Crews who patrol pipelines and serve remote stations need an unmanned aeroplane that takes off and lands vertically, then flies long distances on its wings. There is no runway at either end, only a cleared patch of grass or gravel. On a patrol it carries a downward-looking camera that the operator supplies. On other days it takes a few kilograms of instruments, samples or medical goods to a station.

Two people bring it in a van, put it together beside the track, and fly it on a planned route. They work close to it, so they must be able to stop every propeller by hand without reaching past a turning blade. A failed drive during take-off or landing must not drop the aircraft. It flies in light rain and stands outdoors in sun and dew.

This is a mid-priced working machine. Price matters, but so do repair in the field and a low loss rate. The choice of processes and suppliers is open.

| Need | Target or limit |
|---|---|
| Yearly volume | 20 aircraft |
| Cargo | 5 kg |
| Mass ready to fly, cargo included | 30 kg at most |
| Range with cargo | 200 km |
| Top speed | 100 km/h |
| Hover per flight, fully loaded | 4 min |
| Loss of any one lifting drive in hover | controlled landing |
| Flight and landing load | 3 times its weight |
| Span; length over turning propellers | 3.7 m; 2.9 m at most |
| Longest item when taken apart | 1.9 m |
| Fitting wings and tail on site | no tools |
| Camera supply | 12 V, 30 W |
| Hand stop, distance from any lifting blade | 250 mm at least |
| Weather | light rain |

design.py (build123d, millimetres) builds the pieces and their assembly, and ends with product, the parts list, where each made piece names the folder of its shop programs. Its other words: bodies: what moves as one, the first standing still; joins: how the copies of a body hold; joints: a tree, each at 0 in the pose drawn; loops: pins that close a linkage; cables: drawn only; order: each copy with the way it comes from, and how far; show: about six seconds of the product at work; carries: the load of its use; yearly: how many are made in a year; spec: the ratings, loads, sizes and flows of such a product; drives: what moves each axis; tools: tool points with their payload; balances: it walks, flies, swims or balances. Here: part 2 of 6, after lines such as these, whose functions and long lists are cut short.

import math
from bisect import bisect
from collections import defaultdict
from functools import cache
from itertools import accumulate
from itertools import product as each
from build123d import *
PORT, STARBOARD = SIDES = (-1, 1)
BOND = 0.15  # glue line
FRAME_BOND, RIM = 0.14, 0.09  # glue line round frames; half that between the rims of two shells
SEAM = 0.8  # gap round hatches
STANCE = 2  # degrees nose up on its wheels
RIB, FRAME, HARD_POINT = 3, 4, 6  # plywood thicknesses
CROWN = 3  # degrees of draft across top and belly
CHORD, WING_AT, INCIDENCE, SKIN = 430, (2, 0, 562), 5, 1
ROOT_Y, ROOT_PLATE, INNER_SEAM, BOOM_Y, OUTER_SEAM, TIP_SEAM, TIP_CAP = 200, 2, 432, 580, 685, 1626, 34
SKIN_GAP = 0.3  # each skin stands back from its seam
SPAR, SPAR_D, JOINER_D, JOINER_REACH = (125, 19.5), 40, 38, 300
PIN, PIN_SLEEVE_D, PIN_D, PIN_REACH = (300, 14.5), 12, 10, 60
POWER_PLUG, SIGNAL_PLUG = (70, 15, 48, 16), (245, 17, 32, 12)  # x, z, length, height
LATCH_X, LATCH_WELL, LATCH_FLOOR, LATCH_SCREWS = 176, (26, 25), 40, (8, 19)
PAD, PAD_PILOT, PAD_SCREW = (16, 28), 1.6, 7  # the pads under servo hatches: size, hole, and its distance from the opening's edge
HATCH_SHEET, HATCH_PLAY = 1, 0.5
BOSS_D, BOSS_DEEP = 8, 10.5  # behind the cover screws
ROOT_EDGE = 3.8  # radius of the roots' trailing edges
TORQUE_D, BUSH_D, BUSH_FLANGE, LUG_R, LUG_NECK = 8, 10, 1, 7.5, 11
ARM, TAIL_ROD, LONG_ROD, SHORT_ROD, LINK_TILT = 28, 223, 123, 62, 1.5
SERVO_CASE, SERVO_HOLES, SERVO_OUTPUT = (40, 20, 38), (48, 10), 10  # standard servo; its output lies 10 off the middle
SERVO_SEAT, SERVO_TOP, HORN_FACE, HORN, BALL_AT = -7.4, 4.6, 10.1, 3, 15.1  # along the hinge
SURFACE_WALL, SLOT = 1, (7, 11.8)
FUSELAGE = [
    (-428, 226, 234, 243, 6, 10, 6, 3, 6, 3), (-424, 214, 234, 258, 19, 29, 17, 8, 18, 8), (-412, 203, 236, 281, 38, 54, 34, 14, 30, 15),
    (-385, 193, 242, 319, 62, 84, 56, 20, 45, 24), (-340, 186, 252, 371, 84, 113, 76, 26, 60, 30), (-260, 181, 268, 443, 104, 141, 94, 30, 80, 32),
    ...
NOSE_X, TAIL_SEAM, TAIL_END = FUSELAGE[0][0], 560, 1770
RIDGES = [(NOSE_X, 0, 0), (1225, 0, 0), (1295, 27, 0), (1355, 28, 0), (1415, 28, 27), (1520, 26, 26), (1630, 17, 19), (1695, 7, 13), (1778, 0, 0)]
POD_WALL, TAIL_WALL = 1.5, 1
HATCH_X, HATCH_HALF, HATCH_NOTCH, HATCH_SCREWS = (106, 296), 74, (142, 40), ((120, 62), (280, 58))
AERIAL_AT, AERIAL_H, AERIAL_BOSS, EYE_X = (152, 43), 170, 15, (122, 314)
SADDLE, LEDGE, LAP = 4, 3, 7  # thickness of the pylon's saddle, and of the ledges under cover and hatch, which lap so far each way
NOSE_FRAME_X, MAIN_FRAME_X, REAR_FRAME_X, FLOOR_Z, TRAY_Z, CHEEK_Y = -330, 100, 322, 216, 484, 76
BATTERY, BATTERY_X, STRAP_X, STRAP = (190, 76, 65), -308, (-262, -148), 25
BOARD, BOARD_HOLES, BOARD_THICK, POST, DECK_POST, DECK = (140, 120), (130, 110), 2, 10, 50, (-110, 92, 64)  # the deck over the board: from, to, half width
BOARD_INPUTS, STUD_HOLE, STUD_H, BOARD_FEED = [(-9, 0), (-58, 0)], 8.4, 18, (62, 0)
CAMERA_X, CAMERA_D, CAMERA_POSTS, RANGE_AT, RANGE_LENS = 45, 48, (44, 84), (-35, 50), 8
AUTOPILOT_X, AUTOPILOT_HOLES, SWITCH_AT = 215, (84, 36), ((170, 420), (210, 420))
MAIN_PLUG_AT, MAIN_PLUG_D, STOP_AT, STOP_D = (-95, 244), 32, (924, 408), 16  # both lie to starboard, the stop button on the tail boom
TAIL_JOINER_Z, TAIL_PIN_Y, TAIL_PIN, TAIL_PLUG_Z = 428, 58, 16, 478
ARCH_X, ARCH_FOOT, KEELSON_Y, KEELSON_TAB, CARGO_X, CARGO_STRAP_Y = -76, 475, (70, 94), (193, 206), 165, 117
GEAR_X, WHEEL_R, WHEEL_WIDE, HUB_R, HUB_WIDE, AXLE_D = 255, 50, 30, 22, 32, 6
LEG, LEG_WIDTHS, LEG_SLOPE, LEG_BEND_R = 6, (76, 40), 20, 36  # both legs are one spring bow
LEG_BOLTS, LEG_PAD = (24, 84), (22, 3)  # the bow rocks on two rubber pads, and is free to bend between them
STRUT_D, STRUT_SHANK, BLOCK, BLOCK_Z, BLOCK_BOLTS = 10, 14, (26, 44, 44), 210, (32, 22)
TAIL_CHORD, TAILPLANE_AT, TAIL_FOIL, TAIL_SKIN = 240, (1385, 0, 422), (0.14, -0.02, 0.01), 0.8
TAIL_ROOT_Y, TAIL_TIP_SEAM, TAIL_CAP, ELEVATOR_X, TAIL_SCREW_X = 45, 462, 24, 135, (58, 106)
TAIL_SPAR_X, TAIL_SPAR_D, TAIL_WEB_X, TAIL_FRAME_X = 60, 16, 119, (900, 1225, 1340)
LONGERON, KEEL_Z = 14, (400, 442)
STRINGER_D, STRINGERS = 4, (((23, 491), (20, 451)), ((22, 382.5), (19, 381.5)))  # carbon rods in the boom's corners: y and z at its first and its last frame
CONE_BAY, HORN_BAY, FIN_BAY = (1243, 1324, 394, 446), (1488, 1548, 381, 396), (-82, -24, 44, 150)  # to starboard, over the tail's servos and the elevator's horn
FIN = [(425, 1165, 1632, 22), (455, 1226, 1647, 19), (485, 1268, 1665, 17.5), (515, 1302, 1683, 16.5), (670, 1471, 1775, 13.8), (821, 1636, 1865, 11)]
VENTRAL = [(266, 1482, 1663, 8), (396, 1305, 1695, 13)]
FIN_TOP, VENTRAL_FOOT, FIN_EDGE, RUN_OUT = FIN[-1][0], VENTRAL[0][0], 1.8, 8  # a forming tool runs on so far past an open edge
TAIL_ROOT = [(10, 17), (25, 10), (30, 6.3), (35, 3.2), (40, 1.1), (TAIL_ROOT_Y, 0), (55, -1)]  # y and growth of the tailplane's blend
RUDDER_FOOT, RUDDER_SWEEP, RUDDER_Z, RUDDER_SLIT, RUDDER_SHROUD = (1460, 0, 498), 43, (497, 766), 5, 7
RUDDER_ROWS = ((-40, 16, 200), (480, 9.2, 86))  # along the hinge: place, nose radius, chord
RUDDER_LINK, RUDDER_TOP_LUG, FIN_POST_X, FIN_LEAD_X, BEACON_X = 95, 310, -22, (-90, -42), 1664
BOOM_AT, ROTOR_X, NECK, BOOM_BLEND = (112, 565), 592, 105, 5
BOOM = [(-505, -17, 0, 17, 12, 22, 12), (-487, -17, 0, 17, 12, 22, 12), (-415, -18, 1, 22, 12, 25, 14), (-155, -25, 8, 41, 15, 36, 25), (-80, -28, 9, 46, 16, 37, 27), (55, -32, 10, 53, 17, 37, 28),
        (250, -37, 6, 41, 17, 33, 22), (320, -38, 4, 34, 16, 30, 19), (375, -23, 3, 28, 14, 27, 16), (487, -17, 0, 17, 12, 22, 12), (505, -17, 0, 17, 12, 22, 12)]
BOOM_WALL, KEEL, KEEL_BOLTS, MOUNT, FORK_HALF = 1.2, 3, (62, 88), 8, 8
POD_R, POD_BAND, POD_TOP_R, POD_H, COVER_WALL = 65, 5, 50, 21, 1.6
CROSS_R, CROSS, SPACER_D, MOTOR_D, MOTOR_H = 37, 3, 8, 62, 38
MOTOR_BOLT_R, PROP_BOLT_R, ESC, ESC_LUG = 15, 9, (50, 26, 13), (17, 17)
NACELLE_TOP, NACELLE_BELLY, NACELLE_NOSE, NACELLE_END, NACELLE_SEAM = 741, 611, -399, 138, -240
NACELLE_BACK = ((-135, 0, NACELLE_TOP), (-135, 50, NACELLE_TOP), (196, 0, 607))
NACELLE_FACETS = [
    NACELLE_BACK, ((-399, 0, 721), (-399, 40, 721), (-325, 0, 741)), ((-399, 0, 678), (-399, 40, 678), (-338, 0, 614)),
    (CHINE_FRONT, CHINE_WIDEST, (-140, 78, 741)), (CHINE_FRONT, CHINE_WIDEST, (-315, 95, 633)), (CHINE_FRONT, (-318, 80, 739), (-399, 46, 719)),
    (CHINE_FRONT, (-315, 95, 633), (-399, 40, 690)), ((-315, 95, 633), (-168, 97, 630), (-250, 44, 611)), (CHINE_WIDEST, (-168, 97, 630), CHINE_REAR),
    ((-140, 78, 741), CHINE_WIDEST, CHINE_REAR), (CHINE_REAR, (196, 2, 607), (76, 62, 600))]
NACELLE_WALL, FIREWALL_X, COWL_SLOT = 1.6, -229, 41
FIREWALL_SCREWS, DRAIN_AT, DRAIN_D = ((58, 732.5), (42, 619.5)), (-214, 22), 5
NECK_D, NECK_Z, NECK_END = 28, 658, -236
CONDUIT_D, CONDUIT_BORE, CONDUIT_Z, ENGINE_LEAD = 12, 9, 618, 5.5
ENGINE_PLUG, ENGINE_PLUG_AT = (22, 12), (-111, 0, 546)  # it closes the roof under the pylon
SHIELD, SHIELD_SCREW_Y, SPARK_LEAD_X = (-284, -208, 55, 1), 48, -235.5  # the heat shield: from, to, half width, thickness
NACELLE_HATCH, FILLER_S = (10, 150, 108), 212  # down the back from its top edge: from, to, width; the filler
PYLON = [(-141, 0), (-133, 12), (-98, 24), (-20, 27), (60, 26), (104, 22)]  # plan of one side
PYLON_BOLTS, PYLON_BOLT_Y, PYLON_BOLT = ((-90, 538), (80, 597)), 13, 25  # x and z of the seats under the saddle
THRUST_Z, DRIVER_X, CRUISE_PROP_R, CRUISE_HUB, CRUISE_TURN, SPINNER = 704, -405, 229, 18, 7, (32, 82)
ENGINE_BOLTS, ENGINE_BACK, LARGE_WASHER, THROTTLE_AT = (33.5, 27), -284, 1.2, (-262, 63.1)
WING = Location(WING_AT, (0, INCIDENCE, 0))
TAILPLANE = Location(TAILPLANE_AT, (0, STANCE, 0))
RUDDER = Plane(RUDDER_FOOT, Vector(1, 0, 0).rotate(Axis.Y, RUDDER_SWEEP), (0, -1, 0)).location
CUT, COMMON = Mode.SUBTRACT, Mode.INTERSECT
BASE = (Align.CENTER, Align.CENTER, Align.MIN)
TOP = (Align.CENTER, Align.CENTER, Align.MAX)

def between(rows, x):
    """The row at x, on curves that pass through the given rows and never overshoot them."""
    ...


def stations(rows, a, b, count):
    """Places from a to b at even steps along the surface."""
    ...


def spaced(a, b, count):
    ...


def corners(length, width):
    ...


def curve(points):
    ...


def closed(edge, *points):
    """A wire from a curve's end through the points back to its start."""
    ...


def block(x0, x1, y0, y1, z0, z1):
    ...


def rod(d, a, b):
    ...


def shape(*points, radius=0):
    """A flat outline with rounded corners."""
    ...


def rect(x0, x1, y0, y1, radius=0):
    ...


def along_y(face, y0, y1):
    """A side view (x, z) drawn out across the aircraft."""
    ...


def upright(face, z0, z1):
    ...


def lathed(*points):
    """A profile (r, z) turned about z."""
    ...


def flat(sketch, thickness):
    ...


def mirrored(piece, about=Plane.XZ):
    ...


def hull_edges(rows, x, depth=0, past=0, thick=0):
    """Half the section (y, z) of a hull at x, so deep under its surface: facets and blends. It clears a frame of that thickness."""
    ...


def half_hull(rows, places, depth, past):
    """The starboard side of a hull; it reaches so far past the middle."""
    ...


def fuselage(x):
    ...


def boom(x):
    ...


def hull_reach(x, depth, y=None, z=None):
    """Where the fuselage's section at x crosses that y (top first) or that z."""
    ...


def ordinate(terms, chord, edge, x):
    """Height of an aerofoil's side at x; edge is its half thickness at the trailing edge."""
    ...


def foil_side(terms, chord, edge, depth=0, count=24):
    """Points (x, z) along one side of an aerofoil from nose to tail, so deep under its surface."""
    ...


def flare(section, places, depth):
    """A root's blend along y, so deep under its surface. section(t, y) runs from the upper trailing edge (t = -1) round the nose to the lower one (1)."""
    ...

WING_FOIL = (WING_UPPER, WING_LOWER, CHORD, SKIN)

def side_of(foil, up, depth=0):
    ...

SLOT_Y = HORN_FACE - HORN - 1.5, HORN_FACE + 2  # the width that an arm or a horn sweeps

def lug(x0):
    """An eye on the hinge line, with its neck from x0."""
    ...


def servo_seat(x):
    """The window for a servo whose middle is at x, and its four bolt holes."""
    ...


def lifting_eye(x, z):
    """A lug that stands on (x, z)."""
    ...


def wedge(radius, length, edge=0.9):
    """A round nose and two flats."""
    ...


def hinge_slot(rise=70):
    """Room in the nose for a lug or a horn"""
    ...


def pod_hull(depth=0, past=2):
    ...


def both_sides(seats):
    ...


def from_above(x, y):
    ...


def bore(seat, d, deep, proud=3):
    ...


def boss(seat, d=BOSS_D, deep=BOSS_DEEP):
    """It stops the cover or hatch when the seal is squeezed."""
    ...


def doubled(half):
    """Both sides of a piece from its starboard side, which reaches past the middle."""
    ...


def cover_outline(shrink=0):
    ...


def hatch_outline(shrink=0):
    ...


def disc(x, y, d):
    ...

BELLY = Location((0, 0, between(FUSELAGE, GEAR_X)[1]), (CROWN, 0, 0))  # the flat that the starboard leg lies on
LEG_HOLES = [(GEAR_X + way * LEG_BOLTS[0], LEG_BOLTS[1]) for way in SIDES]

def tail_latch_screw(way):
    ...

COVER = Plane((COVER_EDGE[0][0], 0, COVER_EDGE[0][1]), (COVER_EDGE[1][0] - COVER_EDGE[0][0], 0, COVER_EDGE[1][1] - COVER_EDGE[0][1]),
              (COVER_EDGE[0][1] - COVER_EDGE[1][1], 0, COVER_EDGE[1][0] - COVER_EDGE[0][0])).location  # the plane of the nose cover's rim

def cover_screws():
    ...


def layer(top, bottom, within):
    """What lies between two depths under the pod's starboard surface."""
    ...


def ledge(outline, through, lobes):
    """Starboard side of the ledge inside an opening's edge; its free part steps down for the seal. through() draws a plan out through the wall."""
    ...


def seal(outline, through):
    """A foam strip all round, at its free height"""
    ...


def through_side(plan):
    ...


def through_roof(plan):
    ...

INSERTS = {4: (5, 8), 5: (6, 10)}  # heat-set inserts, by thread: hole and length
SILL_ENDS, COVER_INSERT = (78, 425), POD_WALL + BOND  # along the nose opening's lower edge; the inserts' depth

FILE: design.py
@cache
def cover_ledge():
    """It is printed in five lengths"""
    seats, (hole, deep) = cover_screws()[1::2], INSERTS[4]
    with BuildPart() as strip:
        add(ledge(cover_outline, through_side, [disc(seat.position.X, seat.position.Z, d) for seat, d in zip(seats, (20, 36))]))
        add([boss(seat, 2 * hole, COVER_INSERT + deep + 3) for seat in seats])
        add([bore(seat, hole, COVER_INSERT + deep + 1.5) for seat in seats], mode=CUT)
    return strip.part


def along_sill(a, b):
    return COVER * block(a, b, -5, 300, -30, 30)


def make_nose_sill():
    with BuildPart() as sill:
        add(doubled(cover_ledge() & along_sill(-50, SILL_ENDS[0] - RIM)))
    return sill.part


@cache
def cover_sill():
    with BuildPart() as sill:
        add(cover_ledge() & along_sill(SILL_ENDS[0] + RIM, SILL_ENDS[1] - RIM))
    return sill.part


@cache
def cover_lap():
    """Under the cover's rear edge; it takes the thumb screws"""
    with BuildPart() as lap:
        add(cover_ledge() & block(NOSE_X, MAIN_FRAME_X, RIM, 300, 200, 700))
        add(along_sill(-50, SILL_ENDS[1] + RIM), mode=CUT)
    return lap.part


def make_starboard_cover_sill(): return cover_sill()
def make_port_cover_sill(): return mirrored(cover_sill())
def make_starboard_cover_lap(): return cover_lap()
def make_port_cover_lap(): return mirrored(cover_lap())
def make_cover_seal(): return seal(cover_outline, through_side)


WASHER_M4, WASHER_M5, WASHER_M6 = 0.8, 1, 1.6
SADDLE_FRONT, SADDLE_HALF, PLUG_DEEP = -128, 34, 18


def make_pylon_saddle():
    """Spreads the pylon's load into the roof; the engine's socket is bonded in it"""
    (x, _, face), (length, wide) = ENGINE_PLUG_AT, ENGINE_PLUG
    pocket = lambda grow, z: block(x - length / 2 - grow, x + length / 2 + grow, -wide / 2 - grow, wide / 2 + grow, z, 650)
    with BuildPart() as half:
        add(layer(POD_WALL + BOND, POD_WALL + SADDLE, block(SADDLE_FRONT, MAIN_FRAME_X - BOND, -1, SADDLE_HALF, 450, 700)))
        add(layer(POD_WALL + 1, POD_WALL + 12, block(ARCH_X + FRAME + 1, MAIN_FRAME_X - 1, SADDLE_HALF - 4, SADDLE_HALF - 1, 450, 700)))
        add(pocket(2.5, face - PLUG_DEEP - 4) & pod_hull(POD_WALL + 1))
        add([pocket(BOND, face - PLUG_DEEP), pocket(-1.5, 500)], mode=CUT)
        for at, seat in PYLON_BOLTS:
            add(rod(16, (at, PYLON_BOLT_Y, seat), (at, PYLON_BOLT_Y, 650)) & pod_hull(POD_WALL + 1))
            add(rod(5.5, (at, PYLON_BOLT_Y, 500), (at, PYLON_BOLT_Y, 650)), mode=CUT)
    with BuildPart() as saddle:
        add(doubled(half.part))
    return saddle.part


@cache
def hatch_screws():
    return both_sides([from_above(*at) for at in HATCH_SCREWS])


@cache
def aerial_z():
    return math.ceil(from_above(*AERIAL_AT).position.Z + 1)


def make_top_hatch():
    """Carries the aerials and the tip of the nacelle's tail."""
    with BuildPart() as half:
        add(pod_hull() & upright(hatch_outline(SEAM), 540, 700))
        add(nacelle(belly=590) & block(HATCH_NOTCH[0] + 1.5, 220, -1, 36, 590, 700))
        add(pod_hull(POD_WALL, 5), mode=CUT)
        add(rod(AERIAL_BOSS, (*AERIAL_AT, aerial_z() - 6), (*AERIAL_AT, aerial_z())))
        add(rod(6.5, (*AERIAL_AT, 550), (*AERIAL_AT, 650)), mode=CUT)  # SMA bulkhead socket
        add([bore(seat, 3.2, 4) for seat in hatch_screws()[1::2]], mode=CUT)
    with BuildPart() as hatch:
        add(doubled(half.part))
    return hatch.part


def make_hatch_ledge():
    """All round under the top hatch"""
    seats = hatch_screws()[1::2]
    with BuildPart() as half:
        add(ledge(hatch_outline, through_roof, [disc(*at, 2 * BOSS_D) for at in HATCH_SCREWS]))
        add(block(0, MAIN_FRAME_X + FRAME + BOND, -10, 100, 500, 700), mode=CUT)
        add(block(HATCH_X[1] + SEAM, REAR_FRAME_X, -10, ROOT_PLATE / 2 + BOND, 500, 700), mode=CUT)  # for the lifting eye
        add(rod(AERIAL_BOSS + 0.6, (*AERIAL_AT, 550), (*AERIAL_AT, 650)), mode=CUT)
        add([boss(seat) for seat in seats])
        add([bore(seat, 2.3, BOSS_DEEP + 1) for seat in seats], mode=CUT)
    with BuildPart() as whole:
        add(doubled(half.part))
    return whole.part


def make_hatch_seal(): return seal(hatch_outline, through_roof)


def make_latch_pad():
    """Backs the tail latch's screws under the roof"""
    with BuildPart() as pad:
        fall = 12 * math.tan(math.radians(CROWN))
        add(along_y(shape((-12, -7), (12, -7), (12, -fall), (0, 0), (-12, -fall)), -6, 6))
        with Locations((-LATCH_SCREWS[0], 0), (LATCH_SCREWS[0], 0)):
            Cylinder(0.85, 7, align=TOP, mode=CUT)
    return pad.part


# ---------------------------------------------------------------- frames and trays

def hull_face(x, thick, depth):
    """The whole section (y, z) that a frame from x to x + thick fills."""
    edges = hull_edges(fuselage, x + thick / 2, depth, thick=thick)
    return Face(Wire([*edges, *(e.mirror(Plane.YZ) for e in edges)]))


def slots(ys, z0, z1):
    return [rect(side * a - side * BOND, side * b + side * BOND, z0 - BOND, z1 + BOND) for a, b in ys for side in SIDES]


FRONT_TABS, REAR_TABS, TRAY_TABS = (12, 40), (54, 84), ((140, 170), (260, 290))
CHEEK_TABS = (TRAY_Z + 14, TRAY_Z + 50)


def pod_frame(x, tabs, openings):
    with BuildSketch() as frame:
        add(hull_face(x, FRAME, POD_WALL + FRAME_BOND))
        add(openings, mode=CUT)
        add(slots(tabs, FLOOR_Z - FRAME, FLOOR_Z), mode=CUT)
        add(slots([(y, y + FRAME) for y in KEELSON_Y], *KEELSON_TAB), mode=CUT)
        add(slots([(CHEEK_Y, CHEEK_Y + FRAME)], *CHEEK_TABS), mode=CUT)
        add(rect(-58, 58, TRAY_Z + 6, TRAY_Z + 66, 12), mode=CUT)
    return frame.sketch


def make_main_frame():
    side = [(114, FLOOR_Z + 10), (139, 305), (109, TRAY_Z - 18)]
    return flat(pod_frame(MAIN_FRAME_X, (FRONT_TABS, REAR_TABS), shape(*side, *((-y, z) for y, z in side[::-1]), radius=20)), FRAME)


def make_rear_frame():
    """It ends the cargo bay, and holds the tail's sleeve."""
    windows = [(10, FLOOR_Z + 10), (102, FLOOR_Z + 10), (124, 330), (108, 394), (10, 394)], [(32, 408), (104, 408), (89, TRAY_Z - 18), (32, TRAY_Z - 18)]
    with BuildSketch() as frame:
        add(pod_frame(REAR_FRAME_X, [REAR_TABS], [shape(*((side * y, z) for y, z in window), radius=12) for window in windows for side in SIDES]))
        add(disc(0, TAIL_JOINER_Z, SPAR_D + 2 * BOND), mode=CUT)
        add(rect(-1.15, 1.15, 566, 600), mode=CUT)
    return flat(frame.sketch, FRAME)


def make_pylon_arch():
    """Takes the nacelle's weight from the saddle to the pod's sides."""
    with BuildSketch() as arch:
        add(hull_face(ARCH_X, FRAME, POD_WALL + FRAME_BOND))
        add(rect(-200, 200, ARCH_FOOT, 700), mode=COMMON)
        add(rect(-SADDLE_HALF - 0.3, SADDLE_HALF + 0.3, ARCH_FOOT + 30, 700) - hull_face(ARCH_X, FRAME, POD_WALL + SADDLE + FRAME_BOND), mode=CUT)
        add(rect(-86, 86, ARCH_FOOT - 40, ARCH_FOOT + 32, 24), mode=CUT)
    return flat(arch.sketch, FRAME)


BLOCK_MIDDLE = BLOCK_Z + BLOCK[2] / 2


def make_nose_frame():
    with BuildSketch() as frame:
        add(hull_face(NOSE_FRAME_X, HARD_POINT, POD_WALL + FRAME_BOND))
        add(rect(-200, 200, 100, 258), mode=COMMON)
        add(slots([(40, 70)], FLOOR_Z - FRAME, FLOOR_Z), mode=CUT)
        with Locations(*((y, BLOCK_MIDDLE + z) for y, z in corners(*BLOCK_BOLTS))):
            Circle(2.25, mode=CUT)
    return flat(frame.sketch, HARD_POINT)


def joint_frame(x, wall, tube):
    """The tube takes the tail's bending, and two pins its twist."""
    with BuildSketch() as frame:
        add(hull_face(x, FRAME, wall + FRAME_BOND))
        add(shape((40, 320), (58, 398), (-58, 398), (-40, 320), radius=12), mode=CUT)
        with Locations((0, TAIL_JOINER_Z)):
            Circle(tube / 2 + BOND, mode=CUT)
            with Locations((-TAIL_PIN_Y, 0), (TAIL_PIN_Y, 0)):
                Circle(PIN_D / 2 + 0.1, mode=CUT)
        with Locations((0, TAIL_PLUG_Z)):
            Rectangle(SIGNAL_PLUG[2] + 2 * BOND, SIGNAL_PLUG[3] + 2 * BOND, mode=CUT)
    return flat(frame.sketch, FRAME)


def make_pod_joint_frame(): return joint_frame(TAIL_SEAM - FRAME, POD_WALL, SPAR_D)
def make_tail_joint_frame(): return joint_frame(TAIL_SEAM, TAIL_WALL, JOINER_D)


def deck(x0, x1, tabs):
    """A floor that fills the pod from x0 to x1; tabs: (x, x, from y, to y)."""
    side = [(x, min(hull_reach(x, POD_WALL + FRAME_BOND, z=FLOOR_Z - FRAME))) for x in spaced(x0, x1, 14)]
    other = [(x, -y) for x, y in side[::-1]]
    with BuildSketch() as floor:
        add(Face(Wire([curve(other), Edge.make_line(other[-1], side[0]), curve(side), Edge.make_line(side[-1], other[0])][::-1])))
        add([rect(a, b, way * p, way * q) for a, b, p, q in tabs for way in SIDES])
    return floor.sketch


BOARD_POSTS = corners(*BOARD_HOLES)
CAMERA_POST_AT = [(CAMERA_X + x, y) for x, y in corners(*CAMERA_POSTS)]
STOP_X = (BATTERY_X - FRAME - 1, BATTERY_X + BATTERY[0] + 1)


def make_battery_tray():
    front = NOSE_FRAME_X + HARD_POINT
    with BuildSketch() as tray:
        add(deck(front, MAIN_FRAME_X, [(NOSE_FRAME_X + 1, front + 1, 40, 70), (MAIN_FRAME_X - 1, MAIN_FRAME_X + FRAME, *FRONT_TABS)]))
        with Locations(*((x, side * (BATTERY[1] + 2.5)) for x in STRAP_X for side in SIDES)):
            Rectangle(STRAP + 2, 4, mode=CUT)
        with Locations(*((x, y) for x in (-290, -262, -234, -205, -176, -148) for y in (-36, 36))):
            SlotOverall(56, 19, rotation=90, mode=CUT)
        with Locations(*BOARD_POSTS, *CAMERA_POST_AT):
            Circle(1.7, mode=CUT)
        add(rect(-68, 6, -34, 34, 10), mode=CUT)
        with Locations((CAMERA_X, 0)):
            Circle(26, mode=CUT)
        add([rect(x - BOND, x + FRAME + BOND, way * 20, way * 50) for x in STOP_X for way in SIDES], mode=CUT)
    return flat(tray.sketch, FRAME)


def make_battery_stop():
    with BuildSketch() as stop:
        add(shape((-70, 0), (70, 0), (60, 28), (-60, 28)))
        add([rect(way * (20 + BOND), way * (50 - BOND), -FRAME, 1) for way in SIDES])
    return flat(stop.sketch, FRAME)


def make_cargo_floor():
    front = MAIN_FRAME_X + FRAME
    with BuildSketch() as floor:
        add(deck(front, REAR_FRAME_X, [(MAIN_FRAME_X, front + 1, *REAR_TABS), (REAR_FRAME_X - 1, REAR_FRAME_X + FRAME, *REAR_TABS)]))
        with Locations((CARGO_X, -CARGO_STRAP_Y), (CARGO_X, CARGO_STRAP_Y)):
            Rectangle(STRAP + 2, 4, mode=CUT)
        with Locations(*((x, side * 35) for x in (128, 202, 234, 266, 298) for side in SIDES)):
            SlotOverall(58, 22, rotation=90, mode=CUT)
    return flat(floor.sketch, FRAME)


def make_board_deck():
    """Covers the power board, level with the packs; the cargo slides over it."""
    front, back, half = DECK
    with BuildSketch() as plate:
        add(rect(front, back, -half, half, 10))
        with Locations(*BOARD_POSTS):
            Circle(1.7, mode=CUT)
    return flat(plate.sketch, RIB)


def make_gear_plate():
    with BuildSketch() as plate:
        add(rect(GEAR_X - 56, GEAR_X + 40, KEELSON_Y[0] - 2, KEELSON_Y[1] + FRAME, 3))  # it ends where the belly starts to rise
        with Locations(*LEG_HOLES):
            Circle(3.3, mode=CUT)
    return flat(plate.sketch, HARD_POINT)


def make_gear_pad():
    with BuildSketch() as pad:
        with Locations((GEAR_X, LEG_BOLTS[1])):
            RectangleRounded(LEG_WIDTHS[0] - 4, LEG_PAD[0], 3)
        with Locations(*LEG_HOLES):
            Circle(2.75, mode=CUT)
    return flat(pad.sketch, LEG_PAD[1])


def keelson(y, notches=()):
    """Two on each side carry the landing load from the gear plate into mortises in the frames."""
    foot = (BELLY * Pos(0, y + FRAME, POD_WALL + BOND + HARD_POINT + 0.05)).position.Z
    with BuildSketch() as beam:
        add(rect(MAIN_FRAME_X + FRAME + RIM, REAR_FRAME_X - RIM, foot, FLOOR_Z - FRAME))
        add(rect(MAIN_FRAME_X, REAR_FRAME_X + FRAME, *KEELSON_TAB))
        add(rect(CARGO_X - STRAP / 2 - 1, CARGO_X + STRAP / 2 + 1, FLOOR_Z - FRAME - 2, FLOOR_Z, 1.5), mode=CUT)  # the cargo strap crosses here
        for x, _ in notches:  # the T-nuts pass here as the pod is closed
            add(rect(x - 8, x + 8, foot - 3, foot + 1.5, 1.5), mode=CUT)
    return flat(beam.sketch, FRAME)


def make_keelson(): return keelson(KEELSON_Y[0])
def make_outer_keelson(): return keelson(KEELSON_Y[1], LEG_HOLES)


def in_side_view(frame, at):
    point = (frame * Pos(at[0], 0, at[1])).position
    return point.X, point.Z


def make_spar_cheek():
    """Ties both spar sleeves to the frames and carries the avionics tray."""
    front = MAIN_FRAME_X + FRAME
    roof = [(x, hull_reach(x, POD_WALL + LEDGE + FRAME_BOND, y=CHEEK_Y + FRAME)[0]) for x in spaced(front, REAR_FRAME_X, 16)]
    with BuildSketch() as cheek:
        add(Face(closed(curve(roof[::-1]), (front, TRAY_Z - 14), (REAR_FRAME_X, TRAY_Z - 14))))
        add([rect(MAIN_FRAME_X, front + 1, *CHEEK_TABS), rect(REAR_FRAME_X - 1, REAR_FRAME_X + FRAME, *CHEEK_TABS)])
        for at, d in ((SPAR, SPAR_D), (PIN, PIN_SLEEVE_D)):
            with Locations(in_side_view(WING, at)):
                Circle(d / 2 + BOND, mode=CUT)
        add(rect(164, 276, TRAY_Z + 22, 568, 14), mode=CUT)
        add([rect(a - BOND, b + BOND, TRAY_Z - RIB - BOND, TRAY_Z + BOND) for a, b in TRAY_TABS], mode=CUT)
    return flat(cheek.sketch, FRAME)


AUTOPILOT_POSTS = [(AUTOPILOT_X + x, y) for x, y in corners(*AUTOPILOT_HOLES)]


def make_avionics_tray():
    with BuildSketch() as tray:
        add(rect(MAIN_FRAME_X + FRAME + 1, REAR_FRAME_X - 1, -CHEEK_Y, CHEEK_Y))
        add([rect(a, b, -CHEEK_Y - FRAME, CHEEK_Y + FRAME) for a, b in TRAY_TABS])
        with Locations(*AUTOPILOT_POSTS):
            Circle(1.7, mode=CUT)
        with Locations((AUTOPILOT_X, 0)):
            RectangleRounded(60, 24, 8, mode=CUT)
    return flat(tray.sketch, RIB)


def make_rear_lifting_eye():
    """Hangs on the rear spar sleeve and stands out through the roof."""
    x, z = in_side_view(WING, PIN)
    roof = between(FUSELAGE, EYE_X[1])[3]
    with BuildSketch() as eye:
        add(lifting_eye(EYE_X[1], roof + 2))
        add(shape((EYE_X[1] - 17, roof - 3), (x - 11, z), (x + 11, z), (REAR_FRAME_X - 1, 566 + BOND), (EYE_X[1] + 17, 566 + BOND), (EYE_X[1] + 17, roof - 3)))
        with Locations((x, z)):
            Circle(11)
            Circle(PIN_SLEEVE_D / 2 + BOND, mode=CUT)
    return flat(eye.sketch, ROOT_PLATE)


CAMERA_PLATE_Z = FLOOR_Z - FRAME - POST - RIB
CAMERA_BLANK_SCREWS = [(0, way * 17) for way in SIDES]


def make_camera_plate():
    with BuildSketch() as plate:
        RectangleRounded(CAMERA_POSTS[0] + 16, CAMERA_POSTS[1] + 16, 8)
        Circle(10, mode=CUT)
        with Locations(*corners(*CAMERA_POSTS), *CAMERA_BLANK_SCREWS):
            Circle(1.7, mode=CUT)
    return flat(plate.sketch, RIB)


def make_camera_blank():
    """Closes the belly port while no camera hangs on the plate."""
    deep = CAMERA_PLATE_Z - between(FUSELAGE, CAMERA_X)[1] - 1
    with BuildPart() as blank:
        add(lathed((0, -deep), (CAMERA_D / 2 - 1, -deep), (CAMERA_D / 2, 1 - deep), (CAMERA_D / 2, 7 - deep), (CAMERA_D / 2 - 1.5, 7 - deep), (CAMERA_D / 2 - 1.5, 1.5 - deep), (0, 1.5 - deep)))
        with Locations(*CAMERA_BLANK_SCREWS):
            Cylinder(4.5, deep - 1, align=TOP)
            Cylinder(1.15, 10, align=TOP, mode=CUT)
    return blank.part


def make_power_board():
    with BuildSketch() as board:
        RectangleRounded(*BOARD, 4)
        with Locations(*BOARD_POSTS):
            Circle(1.6, mode=CUT)
        with Locations(*BOARD_INPUTS):
            Circle(STUD_HOLE / 2, mode=CUT)
    return flat(board.sketch, BOARD_THICK)


# ---------------------------------------------------------------- tail

def fin_terms(chord, half):
    return [t * (half - 0.6) / chord / 0.052 for t in TAIL_FOIL]


def fin_half(rows, places, depth, past):
    """Its trailing edge ends in a bevel, on which the halves are bonded."""
    wires = []
    for z in places:
        _, nose, tail, half = between(rows, z)
        chord, rake = tail - nose, 0.45 * depth
        points = [(nose + rake + x * (chord - rake - 0.3 * depth) / chord, y, z) for x, y in foil_side(fin_terms(chord, half), chord, FIN_EDGE, depth, 16)]
        wires.append(closed(curve(points), (points[-1][0] + 2 * (points[-1][1] + past), -past, z), (points[0][0], -past, z)))
    return Solid.make_loft(wires)


def fin_inside(x, z, rows=FIN):
    """Half the width that is free inside the fin."""
    _, nose, tail, half = between(rows, z)
    side = lambda at: ordinate(fin_terms(tail - nose, half), tail - nose, FIN_EDGE, at - nose)
    return side(x) - (TAIL_WALL + FRAME_BOND) * math.hypot(1, 1.5 * (side(x + 0.5) - side(x - 0.5)))


def tail_root(depth):
    def section(t, y):
        grow = between(TAIL_ROOT, y)[1]
        chord = TAIL_CHORD + 3 * grow
        z = ordinate([a * (1 + grow / 20) for a in TAIL_FOIL], chord, ROOT_EDGE + 0.9 * grow, chord * t * t)
        return Vector(chord * t * t - 2.5 * grow, y, z if t < 0 else -z)

    return TAILPLANE * flare(section, spaced(TAIL_ROOT[0][0], TAIL_ROOT[-1][0], 9), depth)


@cache
def tail_body(depth=0, past=2):
    """Boom, fin, ventral fin and tailplane root of the starboard side."""
    cone = half_hull(fuselage, stations(FUSELAGE, TAIL_SEAM - 80, FUSELAGE[-1][0], 84), depth, past)
    fin = fin_half(FIN, stations(FIN, FIN[0][0], FIN_TOP + RUN_OUT + 2, 18), depth, past + 0.4)
    ventral = fin_half(VENTRAL, (VENTRAL_FOOT - RUN_OUT - 2, VENTRAL[1][0]), depth, past + 0.8)
    return cone + fin + ventral + tail_root(depth)


def on_rudder(x, s):
    """The side view of a point so far aft of the rudder's hinge, and so far up it."""
    point = (RUDDER * Pos(x, s, 0)).position
    return point.X, point.Z


def rudder_bay():
    edge = lambda z: RUDDER_FOOT[0] + (z - RUDDER_FOOT[2]) * math.tan(math.radians(RUDDER_SWEEP)) - RUDDER_SHROUD / math.cos(math.radians(RUDDER_SWEEP))
    return shape(*((edge(z), z) for z in RUDDER_Z), (1900, RUDDER_Z[1]), (1900, RUDDER_Z[0]), radius=2.1)


def on_fin(x0, x1, s0, s1, radius):
    return shape(*(on_rudder(x, s) for x, s in ((x0, s0), (x1, s0), (x1, s1), (x0, s1))), radius=radius)


def fin_slot(x0, x1):
    return on_fin(x0, x1, RUDDER_LINK + SLOT_Y[0], RUDDER_LINK + SLOT_Y[1], 2.5)


def inset(bay, play):
    return bay[0] + play, bay[1] - play, bay[2] + play, bay[3] - play, 6 - play


def tail_cuts(side):
    vent = rect(TAIL_END, TAIL_END + 20, 380, 416, 2.1)  # lets the cooling air out
    servo_bays = [("Elevator servo bay", rect(*inset(CONE_BAY, 0))), ("Elevator horn bay", rect(*inset(HORN_BAY, 0))), ("Rudder servo bay", on_fin(*inset(FIN_BAY, 0))), ("Horn slot", fin_slot(-18, 2))]
    return [("Rudder bay", rudder_bay()), ("Tail vent", vent)] + servo_bays * (side == STARBOARD)


BEACON_LEAD = (BEACON_X + 10, 0, FIN_TOP)


def on_tail(x, z, depth=0):
    """The seat on the starboard half's outer or inner face, its z pointing out."""
    at, normal = (tail_body(depth, 5) if depth else tail_body()).find_intersection_points(Axis((x, 100, z), (0, -1, 0)))[0]
    return Plane(at, z_dir=normal * math.copysign(1, normal.Y))


def tail_holes(side):
    return [(tail_latch_screw(-1), 2.5)] + [(on_tail(*STOP_AT).location, STOP_D + 0.5)] * (side == STARBOARD)


@cache
def tail_shell():
    with BuildPart() as shell:
        add(tail_body())
        add(block(TAIL_SEAM + SKIN_GAP, 1900, RIM, 200, VENTRAL_FOOT, FIN_TOP), mode=COMMON)
        add(block(1300, 1700, TAIL_ROOT_Y - BOND, 200, 380, 460), mode=CUT)
        add(tail_body(TAIL_WALL, 5), mode=CUT)
    return shell.part


def tail_half(side):
    with BuildPart() as half:
        add(tail_shell())
        for _, plan in tail_cuts(side):
            add(along_y(plan, -10, 60), mode=CUT)
        add([bore(seat, d, 3) for seat, d in tail_holes(side)], mode=CUT)
    return half.part


def make_starboard_tail_half(): return tail_half(STARBOARD)
def make_port_tail_half(): return mirrored(tail_half(PORT))


BAY_SCREW, DOUBLER = 5.5, 3  # the screws' distance from the edge of a bay in the boom; thickness of its doubler


@cache
def tail_hatch_screws(hatch):
    """Each screw's seat on the shell's inner face, z outward and y toward the opening's edge in the fin, but aft in the boom, and the wall's thickness there."""
    fin = [(on_rudder(sum(FIN_BAY[:2]) / 2, s), Plane(RUDDER).y_dir * way) for s, way in ((FIN_BAY[2] + PAD_SCREW, -1), (FIN_BAY[3] - PAD_SCREW, 1))]
    cone = [((x, z), Vector(1, 0, 0)) for x in spaced(CONE_BAY[0] + BAY_SCREW, CONE_BAY[1] - BAY_SCREW, 2) for z in (CONE_BAY[2] + BAY_SCREW, CONE_BAY[3] - BAY_SCREW)]
    horn = [((x, sum(HORN_BAY[2:]) / 2), Vector(1, 0, 0)) for x in (HORN_BAY[0] + BAY_SCREW, HORN_BAY[1] - BAY_SCREW)]
    seats = []
    for (x, z), way in {"Fin hatch": fin, "Cone hatch": cone, "Horn hatch": horn}[hatch]:
        face = on_tail(x, z, TAIL_WALL)
        outside = min((p - face.origin).length for p, _ in tail_body().find_intersection_points(Axis(face.origin, face.z_dir)))
        seats.append((Plane(face.origin, way.cross(face.z_dir), face.z_dir).location, outside))
    return seats


def tail_hatch(name, plan, *cuts):
    """It lies flush in the starboard side"""
    with BuildPart() as hatch:
        add((tail_body() & along_y(plan, 2, 60)) - tail_body(TAIL_WALL, 5))
        add([*(along_y(cut, 0, 60) for cut in cuts), *(bore(seat, 2.4, 2) for seat, _ in tail_hatch_screws(name))], mode=CUT)
    return hatch.part


def make_cone_hatch(): return tail_hatch("Cone hatch", rect(*inset(CONE_BAY, HATCH_PLAY)))
def make_horn_hatch(): return tail_hatch("Horn hatch", rect(*inset(HORN_BAY, HATCH_PLAY)))
def make_fin_hatch(): return tail_hatch("Fin hatch", on_fin(*inset(FIN_BAY, HATCH_PLAY)), fin_slot(-SHORT_ROD - 16, -SHORT_ROD + 16))


def doubler(hatch, bay, lap, ledge_width):
    """A frame that is bonded inside a bay's edge and takes the hatch's screws; laps and ledges are given along x and z"""
    grown = lambda x, z, radius: rect(bay[0] - x, bay[1] + x, bay[2] - z, bay[3] + z, radius)
    cone = lambda depth, past: half_hull(fuselage, spaced(bay[0] - 20, bay[1] + 20, 8), depth, past)
    seats = [seat for seat, _ in tail_hatch_screws(hatch)]
    with BuildPart() as frame:
        add(cone(TAIL_WALL + BOND, 2) & along_y(grown(*lap, 4), 2, 60))
        add(cone(TAIL_WALL + DOUBLER, 5), mode=CUT)
        add(along_y(grown(-ledge_width[0], -ledge_width[1], 4), 0, 60), mode=CUT)
        add([bore(seat, 5.4, 6.5, -1) for seat in seats])
        add([bore(seat, 1.7, 7) for seat in seats], mode=CUT)
    return frame.part


def make_cone_doubler(): return doubler("Cone hatch", CONE_BAY, (14, 7), (9, 9))
def make_horn_doubler(): return doubler("Horn hatch", HORN_BAY, (8, 2.5), (9, 2))


def symmetric(points):
    """A flat outline from the points (x, half width) along one side."""
    back = [(x, -y) for x, y in points[::-1]]
    return Face(Wire([curve(back[::-1]), Edge.make_line(back[0], points[-1]), curve(points[::-1]), Edge.make_line(points[0], back[-1])]))


def fin_rib(s, servo):
    """A rib square to the rudder's hinge, from s to s + RIB"""
    front = -106 if servo else -84
    with BuildSketch() as rib:
        add(symmetric([(x, min(fin_inside(*on_rudder(x, at)) for at in (s, s + RIB))) for x in spaced(front, FIN_POST_X + RIB + 0.5, 8)]))
        add(rect(FIN_POST_X - BOND, FIN_POST_X + RIB + 1, -30, 30), mode=CUT)
        add(lug(FIN_POST_X - 1))
        Circle(BUSH_D / 2 + 0.1, mode=CUT)
        if servo:
            add([servo_seat(-SHORT_ROD + SERVO_OUTPUT), disc(FIN_LEAD_X[0], 0, 5)], mode=CUT)
        else:
            with Locations((FIN_LEAD_X[1], 0)):
                SlotOverall(24, 10, mode=CUT)
    return flat(rib.sketch, RIB)


FIN_RIBS = (RUDDER_LINK + SERVO_SEAT - RIB, RUDDER_TOP_LUG + SERVO_SEAT - RIB)
FIN_POST, POST_FOOT, POST_SLOT = (-80, 392), (-140, -62), -87  # along the hinge: in the fin, in the boom, and the top of the keel


def make_rudder_servo_rib(): return fin_rib(FIN_RIBS[0], True)
def make_upper_fin_rib(): return fin_rib(FIN_RIBS[1], False)


def make_fin_post():
    """The fin's spar; the ribs' eyes pass through it. Its foot is a frame across the boom, and is slotted over the keel"""
    faces = (FIN_POST_X, FIN_POST_X + RIB)
    in_boom = lambda x, z: min(hull_reach(x, TAIL_WALL + FRAME_BOND, z=z))
    with BuildSketch() as post:
        add(symmetric([(s, min(fin_inside(*on_rudder(x, s)) for x in faces)) for s in spaced(*FIN_POST, 16)]))
        add(symmetric([(s, min(in_boom(*on_rudder(x, s)) for x in faces)) for s in spaced(*POST_FOOT, 26)]))
        add([rect(s - BOND, s + RIB + BOND, -LUG_R - BOND, LUG_R + BOND) for s in FIN_RIBS], mode=CUT)
        add(rect(POST_FOOT[0] - 1, POST_SLOT, -SERVO_SEAT - BOND, RIB - SERVO_SEAT + BOND), mode=CUT)
    return flat(post.sketch, RIB)


def closing_rib(z):
    """Closes the fin below or above the rudder, from z to z + RIB"""
    front = RUDDER_FOOT[0] + (z + RIB - RUDDER_FOOT[2]) * math.tan(math.radians(RUDDER_SWEEP)) + (FIN_POST_X + RIB + BOND) / math.cos(math.radians(RUDDER_SWEEP))
    return flat(symmetric([(x, min(fin_inside(x, at) for at in (z, z + RIB))) for x in spaced(front, between(FIN, z)[2] - 14, 10)]), RIB)

def make_fin_foot_rib(): return closing_rib(RUDDER_Z[0] - RIB)
def make_fin_head_rib(): return closing_rib(RUDDER_Z[1])


def tip_rib(rows, z, holes=()):
    """Plugs a fin's open end, from z to z + RIB."""
    noses, tails = zip(*(between(rows, at)[1:3] for at in (z, z + RIB)))
    front, back = max(noses) + 4, min(tails) - 4
    with BuildSketch() as rib:
        add(symmetric([(x, min(fin_inside(x, at, rows) for at in (z, z + RIB))) for x in (front + (back - front) * t * t for t in spaced(0, 1, 14))]))
        for x, y, _ in holes:
            add(disc(x, y, 3), mode=CUT)
    return flat(rib.sketch, RIB)


def make_fin_tip_rib(): return tip_rib(FIN, FIN_TOP - RIB, [BEACON_LEAD])
def make_ventral_rib(): return tip_rib(VENTRAL, VENTRAL_FOOT)


def make_rudder():
    def body(wall, short):
        return RUDDER * Solid.make_loft([Plane.XZ.offset(-s) * wedge(r - wall, chord - short).outer_wire() for s, r, chord in RUDDER_ROWS])

    low, high = RUDDER_Z[0] + RUDDER_SLIT, RUDDER_Z[1] - RUDDER_SLIT
    solid = [RUDDER * block(-30, 24, s - SLOT[1] - 2, s + SLOT[1] + 2, -30, 30) for s in (RUDDER_LINK, RUDDER_TOP_LUG)]
    ribs = [block(1400, 1900, -30, 30, z, z + 1.2) for z in (585, 670)]
    with BuildPart() as rudder:
        add(body(0, 0) & block(1400, 1900, -30, 30, low, high))
        add((body(SURFACE_WALL, 12) & block(1400, 1900, -30, 30, low + 1.5, high - 1.5)).cut(*solid, *ribs), mode=CUT)
        add(RUDDER * rod(TORQUE_D + 0.25, (0, -30, 0), (0, RUDDER_TOP_LUG + 12, 0)), mode=CUT)
        add(RUDDER * rod(7, (50, 0, 0), (50, 360, 0)), mode=CUT)  # lets the powder out
        for s, way in ((RUDDER_LINK, -1), (RUDDER_LINK, 1), (RUDDER_TOP_LUG, -1)):
            add(RUDDER * along_y(hinge_slot(), s + way * SLOT[0], s + way * (SLOT[0] + 4.8)), mode=CUT)
    with BuildPart() as placed:
        add(Rot(0, -12, 0) * rudder.part)
    return placed.part


LONGERON_X = (TAIL_SEAM + FRAME + RIM, TAIL_FRAME_X[2] - RIM)


def longeron_z(x, up, depth=0):
    """The edge of the upper or lower longeron; under the fin it runs straight on."""
    at = min(x, RIDGES[1][0]) if up > 0 else x
    return hull_reach(at, TAIL_WALL + FRAME_BOND, y=RIB / 2)[-(up < 0)] - up * depth - (x - at) / 16


def longeron(up):
    """Bonded along the seam inside the tail boom, whose bending it carries"""
    places = spaced(*LONGERON_X, 60)
    outer = curve([(x, longeron_z(x, up)) for x in places])
    inner = curve([(x, longeron_z(x, up, LONGERON + max(720 - x, 0) / 8)) for x in places[::-1]])
    with BuildSketch() as strip:
        add(Face(Wire([outer, Edge.make_line(outer @ 1, inner @ 0), inner, Edge.make_line(inner @ 1, outer @ 0)])))
        if up > 0:
            add(rect(TAIL_SEAM, TAIL_SEAM + LATCH_SCREWS[1] + 8, longeron_z(TAIL_SEAM + LATCH_SCREWS[1], 1, 9), 600), mode=CUT)  # for the latch's pad
    return flat(strip.sketch, RIB)


def make_upper_longeron(): return longeron(1)
def make_lower_longeron(): return longeron(-1)


STRINGER_LENGTH = 446


def on_stringer(ends, x):
    share = (x - TAIL_FRAME_X[0]) / (TAIL_FRAME_X[2] - TAIL_FRAME_X[0])
    return Vector(x, *(a + (b - a) * share for a, b in zip(*ends)))


def tail_frame(x, *openings, notched=True, keel=True):
    with BuildSketch() as frame:
        add(hull_face(x, RIB, TAIL_WALL + FRAME_BOND))
        add(openings, mode=CUT)
        for ends, side in each(STRINGERS, SIDES):
            _, y, z = on_stringer(ends, x + RIB / 2)
            with Locations((side * (y + 15), z)):
                SlotCenterToCenter(30, STRINGER_D + 0.4, mode=CUT)
        for up in SIDES * notched:
            root = up * min(up * longeron_z(at, up, LONGERON + BOND) for at in (x, x + RIB))
            add(rect(-RIB / 2 - BOND, RIB / 2 + BOND, root, root + up * 40), mode=CUT)
        if keel:
            add(rect(SERVO_SEAT - RIB - BOND, SERVO_SEAT + BOND, KEEL_Z[0] - BOND, KEEL_Z[1] + BOND), mode=CUT)
    return flat(frame.sketch, RIB)


def make_first_tail_frame(): return tail_frame(TAIL_FRAME_X[0], disc(0, TAIL_JOINER_Z, JOINER_D + 2 * BOND), rect(-24, 24, 456, 476, 8), keel=False)
def make_second_tail_frame(): return tail_frame(TAIL_FRAME_X[1], rect(-2, 26, 398, 448, 8))
def make_third_tail_frame(): return tail_frame(TAIL_FRAME_X[2], rect(-2, 23, 389, 443, 5), notched=False)


def make_tail_keel():
    """Carries the elevator's servo and middle bush"""
    front, back = TAIL_FRAME_X[2] + RIB, 1545
    plane = Location((TAILPLANE_AT[0], TAILPLANE_AT[2]), -STANCE)
    with BuildSketch() as keel:
        add(shape((front, 392), (back, 398), (back, 436), (front, 448), radius=3))
        add(rect(TAIL_FRAME_X[1], front + 1, *KEEL_Z))
        add(plane * servo_seat(ELEVATOR_X - TAIL_ROD - SERVO_OUTPUT), mode=CUT)
        add([plane * disc(x, 0, d) for x, d in ((TAIL_SPAR_X, TAIL_SPAR_D + 2 * BOND), (ELEVATOR_X, BUSH_D + 0.2), (98, 24), (22, 28))], mode=CUT)
    return flat(keel.sketch, RIB)


# ---------------------------------------------------------------- booms

BOOM_END = ROTOR_X - NECK
BOOM_FRAME = Location((BOOM_AT[0], 0, BOOM_AT[1]), (0, STANCE, 0))
WING_IN_BOOM = BOOM_FRAME.inverse() * WING


@cache
def boom_hull(depth=0, past=2):
    return half_hull(boom, spaced(BOOM[0][0], BOOM[-1][0], 70), depth, past)


def boom_window():
    """Where the wing stubs enter; it ends in the cutter's radius"""
    upper, lower = ([p for p in side_of(WING_FOIL, up, -BOND - 0.05) if p[0] < CHORD - 20] for up in (1, -1))
    edge = curve(upper[::-1] + lower[1:])
    tail = Edge.make_three_point_arc((CHORD, -2.2), (CHORD + 2.2, 0), (CHORD, 2.2))
    face = Face(Wire([edge, Edge.make_line(edge @ 1, tail @ 0), tail, Edge.make_line(tail @ 1, edge @ 0)]))
    return Location(in_side_view(WING_IN_BOOM, (0, 0)), STANCE - INCIDENCE) * face


@cache
def boom_shell():
    with BuildPart() as shell:
        add(boom_hull())
        add(block(BOND - BOOM_END, BOOM_END - BOND, RIM, 60, -60, 80), mode=COMMON)
        add(boom_hull(BOOM_WALL, 5), mode=CUT)
        add(along_y(boom_window(), -10, 60), mode=CUT)
    return shell.part


def make_right_boom_shell(): return boom_shell()
def make_left_boom_shell(): return mirrored(boom_shell())


def make_boom_keel():
    """Carries the rotors' thrust to the spars"""
    inside = [(x, sorted(p.Z for p, _ in boom_hull(BOOM_WALL, 5).find_intersection_points(Axis((x, KEEL / 2, 0), (0, 0, 1))))) for x in spaced(3 - BOOM_END, BOOM_END - 3, 90)]
    top, bottom, tip = [(x, z[-1] - FRAME_BOND) for x, z in inside], [(x, z[0] + FRAME_BOND) for x, z in inside], ROTOR_X - KEEL_BOLTS[0] + 9
    with BuildSketch() as keel:
        add(Face(Wire([curve(bottom), Edge.make_line(bottom[-1], top[-1]), curve(top[::-1]), Edge.make_line(top[0], bottom[0])])))
        add(rect(-tip, tip, -14, 14, 3))
        with Locations(*((way * (ROTOR_X - x), 0) for x in KEEL_BOLTS for way in SIDES)):
            Circle(2.1, mode=CUT)
        for at, d in ((SPAR, SPAR_D), (PIN, PIN_SLEEVE_D)):
            with Locations(in_side_view(WING_IN_BOOM, at)):
                Circle(d / 2 + BOND, mode=CUT)
        for x in (-440, -375, -310, -245, -180, -115, -50, 75, 138, 238, 300, 372, 436):
            _, low, _, high, *_ = between(BOOM, x + math.copysign(20, x))
            with Locations((x, (low + high) / 2)):
                RectangleRounded(50, high - low - 22, min((high - low) / 2 - 11.5, 14), mode=CUT)
    return flat(keel.sketch, KEEL)


CROSS_AT = corners(*[CROSS_R * math.sqrt(2)] * 2)
MOTOR_BOLTS = corners(*[MOTOR_BOLT_R * math.sqrt(2)] * 2)
MOUNT_END, SLOT_END = KEEL_BOLTS[1] + 8, KEEL_BOLTS[0] - 12


def mount_outline():
    half = CROSS_AT[3][0] + 6
    with BuildSketch() as plan:
        RectangleRounded(2 * half, 2 * half, 6)
        add(shape((half - 1, -17), (SLOT_END, -FORK_HALF), (MOUNT_END, -FORK_HALF), (MOUNT_END, FORK_HALF), (SLOT_END, FORK_HALF), (half - 1, 17)))
        with Locations((0, -half), (0, half)):
            RectangleRounded(22, 2 * (half - 14), 5, mode=CUT)
        fillet([v for v in plan.vertices() if half - 0.1 < v.X < SLOT_END + 0.1 and abs(v.Y) < 20], 5)
    return plan.sketch


def make_rotor_mount():
    """Forks onto the keel, cools both controllers, and carries a motor above and below"""
    with BuildPart() as mount:
        extrude(mount_outline(), MOUNT / 2, both=True)
        with BuildSketch(), Locations((MOUNT_END, 0)):
            SlotOverall(2 * (MOUNT_END - SLOT_END), KEEL + 0.2)
        extrude(amount=MOUNT, both=True, mode=CUT)
        with Locations(*CROSS_AT):
            Cylinder(2.1, MOUNT, mode=CUT)
        with Locations(*corners(2 * ESC_LUG[0], 2 * ESC_LUG[1])):
            Cylinder(1.5, MOUNT, mode=CUT)
        add([rod(4.2, (x, -20, 0), (x, 20, 0)) for x in KEEL_BOLTS], mode=CUT)
    return mount.part


def make_motor_spacer():
    with BuildPart() as spacer:
        Cylinder(SPACER_D / 2, POD_H - MOUNT / 2, align=BASE)
        chamfer(spacer.edges().filter_by(GeomType.CIRCLE), 0.3)
        Cylinder(2.1, POD_H, align=BASE, mode=CUT)
    return spacer.part


def make_cross_plate():
    with BuildSketch() as cross:
        Circle(MOTOR_BOLT_R + 4)
        for turn in (45, -45):
            SlotCenterToCenter(2 * CROSS_R, 14, rotation=turn)
        Circle(7.5, mode=CUT)
        with Locations(*CROSS_AT, *MOTOR_BOLTS):
            Circle(2.15, mode=CUT)
    return flat(cross.sketch, CROSS)


PHASE_Y = 24.5


def make_rotor_pod_cover():
    """The upper or lower half of a rotor pod; its neck points along x."""
    def body(wall, past):
        _, _, _, high, _, wide, flat_half = BOOM[1]
        hexagon = lambda x, w, f, h: Wire.make_polygon([(x, y, z) for y, z in ((w, 0), (f, h), (-f, h), (-w, 0), (-f, -h), (f, -h))])
        neck = Solid.make_loft([hexagon(x, w - 1.2 * wall, f - 0.6 * wall, h - wall) for x, w, f, h in ((28, 56, 30, POD_H - 0.4), (68, 30, 15, high + 1.6), (NECK + past, wide, flat_half, high))], ruled=True)
        rim = [(POD_TOP_R - wall / 2, POD_H - wall), (POD_R - wall, POD_BAND - wall / 2)]
        return lathed((0, POD_H - wall), *rim, *((r, -z) for r, z in rim[::-1]), (0, wall - POD_H)) + neck

    with BuildPart() as cover:
        add(body(0, 0))
        add(body(COVER_WALL, 1), mode=CUT)
        add(block(-100, 200, -100, 100, -50, 0), mode=CUT)
        with Locations(Pos(0, 0, POD_H)):
            with Locations(*CROSS_AT):
                Cylinder(SPACER_D / 2 + 0.2, 5, align=TOP, mode=CUT)
            Cylinder(MOTOR_BOLT_R + 4.6, 5, align=TOP, mode=CUT)
            with Locations((0, -PHASE_Y + 2), (0, PHASE_Y - 2)):
                Box(16, 12, 5, align=TOP, mode=CUT)
    return cover.part


# ---------------------------------------------------------------- nacelle

def facet_plane(points):
    a, b, c = (Vector(*p) for p in points)
    normal = (b - a).cross(c - a).normalized()
    return Plane(a, z_dir=normal if normal.dot(a - Vector(-150, 0, 680)) > 0 else -normal)


@cache
def nacelle(depth=0, belly=NACELLE_BELLY):
    body = block(NACELLE_NOSE + depth, 220, -130, 130, belly + depth, NACELLE_TOP - depth)
    for k, facet in enumerate(NACELLE_FACETS):
        for side in SIDES[k < 3:]:
            body = body.split(facet_plane([(x, side * y, z) for x, y, z in facet]).offset(-depth), Keep.BOTTOM)
    return body


def across(x0, x1):
    return block(x0, x1, -200, 200, 450, 900)


BACK = Plane(NACELLE_BACK[0], Vector(*NACELLE_BACK[2]) - Vector(*NACELLE_BACK[0]), facet_plane(NACELLE_BACK).z_dir).location
NACELLE_SCREWS = [(x, side * (NACELLE_HATCH[2] / 2 - 8)) for x in (NACELLE_HATCH[0] + 7, NACELLE_HATCH[1] - 7) for side in SIDES]
COWL_SCREW_X = NACELLE_SEAM + 5.5
COWL_SCREWS = [Location((COWL_SCREW_X, side * 26, NACELLE_BELLY), (180, 0, 0)) for side in SIDES]
FILLER_D = 22


def back_panel(grow):
    a, b, wide = NACELLE_HATCH
    return rect(a - grow, b + grow, -wide / 2 - grow, wide / 2 + grow, 5)


def pylon(depth, top=NACELLE_BELLY + 1):
    side = [(x + depth * (x < -120), max(y - depth, 0)) for x, y in PYLON]
    return upright(Face(closed(Edge.make_spline([Vector(*p) for p in [*((x, -y) for x, y in side[:0:-1]), *side]]))), 500, top + depth)


FIREWALL_BACK, FIREWALL_AT = FIREWALL_X + HARD_POINT, [(side * y, z) for y, z in FIREWALL_SCREWS for side in SIDES]
SHIELD_SCREWS = [(COWL_SCREW_X, side * SHIELD_SCREW_Y) for side in SIDES]  # they go on through the deck, and hold the cowl's top
COWL_SEATS = COWL_SCREWS + [Pos(*at, NACELLE_TOP) for at in SHIELD_SCREWS]


def conduit_section(grow=0):
    r = CONDUIT_D / 2 + grow
    return (disc(0, CONDUIT_Z, 2 * r) + rect(-r, r, NACELLE_BELLY + 0.5, CONDUIT_Z)).face()


def pylon_insert_z(seat):
    return seat + PYLON_BOLT - INSERTS[5][1]


def make_nacelle():
    """The fuel bay with its pylon. Its floor is tight: the engine's lead crosses it in a closed conduit, and what leaks drains overboard."""
    drop = ENGINE_PLUG_AT[0]
    with BuildPart() as bay:
        add(nacelle() & across(NACELLE_SEAM + BOND, NACELLE_END))
        add(pylon(0))
        add(nacelle(NACELLE_WALL) & across(NACELLE_SEAM - 1, NACELLE_END - 40), mode=CUT)
        add(pylon(2, NACELLE_BELLY - 2) & across(-200, 44), mode=CUT)
        for (x, seat), side in each(PYLON_BOLTS, SIDES):  # blind bosses for the inserts
            y = side * PYLON_BOLT_Y
            add(block(x - 8, x + 8, y - side * 8, side * 40, 500, seat + PYLON_BOLT + 4) & pylon(1, 650))
            add(rod(INSERTS[5][0], (x, y, 500), (x, y, seat + PYLON_BOLT + 1.5)), mode=CUT)
            add(rod(7, (x, y, 500), (x, y, pylon_insert_z(seat))), mode=CUT)
        add(Solid.extrude(Plane.YZ.offset(FIREWALL_X) * conduit_section(), (drop + 8 - FIREWALL_X, 0, 0)))
        add(rod(CONDUIT_BORE, (FIREWALL_X, 0, CONDUIT_Z), (drop + 6, 0, CONDUIT_Z)), mode=CUT)
        add(block(drop - 22, drop + 6, -CONDUIT_BORE / 2 + 0.5, CONDUIT_BORE / 2 - 0.5, NACELLE_BELLY - 1, CONDUIT_Z), mode=CUT)
        add([bore(Pos(DRAIN_AT[0], side * DRAIN_AT[1], NACELLE_BELLY), DRAIN_D, 1) for side in SIDES], mode=CUT)
        for y, z in FIREWALL_AT:  # lugs for the firewall's inserts
            hole, deep = INSERTS[4]
            way = math.copysign(1, z - NECK_Z)
            add(block(FIREWALL_BACK, FIREWALL_BACK + deep + 4, y - hole - 1, y + hole + 1, z - way * hole, z + way * 20) & nacelle(0.5))
            add(rod(hole, (FIREWALL_BACK, y, z), (FIREWALL_BACK + deep + 2, y, z)), mode=CUT)
        add(upright(rect(NACELLE_SEAM - 10, SPARK_LEAD_X + 4, -4, 4, 3), NACELLE_TOP - 3, NACELLE_TOP + 1), mode=CUT)
        roof = pod_hull(-BOND, 0.5) & block(-170, 150, -1, 90, 480, 700)
        add(roof, mode=CUT)
        add(roof.mirror(Plane.XZ), mode=CUT)
        add(along_y(Face(closed(curve([(x, between(FUSELAGE, x)[3] + 1) for x in spaced(-170, 150, 16)]), (150, 480), (-170, 480))), -2, 2), mode=CUT)  # clears the pod's seam
        add(BACK * upright(back_panel(3), -7, -1) & nacelle(0.5))
        add(BACK * upright(back_panel(0.4), -2, 2), mode=CUT)
        add(BACK * upright(back_panel(-13), -8, 2), mode=CUT)
        add([bore(BACK * Pos(*at), 1.7, 7.5) for at in NACELLE_SCREWS], mode=CUT)
        add(bore(BACK * Pos(FILLER_S, 0), FILLER_D + 0.6, 4), mode=CUT)
        add([bore(seat, 3.2, 3) for seat in COWL_SEATS], mode=CUT)
    return bay.part


def make_nacelle_hatch():
    with BuildPart() as hatch:
        extrude(back_panel(0), 2)
        with Locations(*NACELLE_SCREWS):
            Cylinder(1.2, 6, mode=CUT)
    return hatch.part


def make_heat_shield():
    """A bright plate round the silencer's foot keeps its heat from the nylon deck"""
    front, back, half, thick = SHIELD
    with BuildSketch() as plate:
        add(rect(front, back, -half, half, 6))
        add(rect(front - 10, SILENCER_X[1] + 4, -SILENCER_HALF - 4, SILENCER_HALF + 4, 4), mode=CUT)
        add(rect(front, SPARK_LEAD_X + 6, -6, 6, 5), mode=CUT)
        with Locations(*SHIELD_SCREWS):
            Circle(1.6, mode=CUT)
    return flat(plate.sketch, thick)


def make_cowl():
    """Open on top for the cylinder and the silencer; its lip slides into the fuel bay, and is screwed to the belly and the deck."""
    with BuildPart() as cowl:
        add(nacelle() & across(NACELLE_NOSE - 1, NACELLE_SEAM - BOND))
        add(nacelle(NACELLE_WALL + 0.3) & across(NACELLE_SEAM - 4, FIREWALL_X - 0.5))
        add(nacelle(NACELLE_WALL) & across(NACELLE_NOSE - 1, NACELLE_SEAM - 4), mode=CUT)
        add(nacelle(NACELLE_WALL + 2.1) & across(NACELLE_SEAM - 5, FIREWALL_X), mode=CUT)
        add(nacelle(1) & across(NACELLE_SEAM - 6, NACELLE_SEAM - 2) - nacelle(NACELLE_WALL + 2.1))
        add(rod(CONDUIT_D, (FIREWALL_X - 3, 0, CONDUIT_Z), (FIREWALL_X, 0, CONDUIT_Z)), mode=CUT)  # clears the lead's seal
        add(block(NACELLE_NOSE - 1, FIREWALL_X, -COWL_SLOT - 1, COWL_SLOT + 1, THRUST_Z + 14, 800), mode=CUT)
        add(upright(rect(-286, FIREWALL_X + 10, -COWL_SLOT - 8, COWL_SLOT + 8, 6), THRUST_Z + 14, 800), mode=CUT)  # keeps clear of the hot silencer
        add(rod(2 * COWL_SLOT - 38, (NACELLE_NOSE - 1, 0, THRUST_Z), (NACELLE_NOSE + 20, 0, THRUST_Z)), mode=CUT)
        add(block(NACELLE_NOSE - 1, NACELLE_NOSE + 20, 19.1 - COWL_SLOT, COWL_SLOT - 19.1, THRUST_Z, 800), mode=CUT)
        add(upright(rect(-300, -262, -30, 30, 8), 600, 620), mode=CUT)  # lets cooling air and spilt fuel out
        add([seat * block(-4.5, 4.5, -5, 5, -9, -NACELLE_WALL - 0.3) for seat in COWL_SEATS])  # bosses for the screws
        add([bore(seat, 2.3, 10) for seat in COWL_SEATS], mode=CUT)
    return cowl.part


ENGINE_AT = [(y, THRUST_Z + z) for y, z in corners(2 * ENGINE_BOLTS[0], 2 * ENGINE_BOLTS[1])]
BRACKET_Y = THROTTLE_AT[1] - SERVO_SEAT
BRACKET_BOLTS = [(BRACKET_Y + 13, THRUST_Z + way * 9) for way in SIDES]
FILL_HOSE_AT, HOSE_HOLE, NECK_HOLE = (-15, 620.5), 8, NECK_D + 6


def nacelle_section(x, depth):
    return Plane.YZ.offset(x).to_local_coords(nacelle(depth).intersect(Plane.YZ.offset(x)).face())
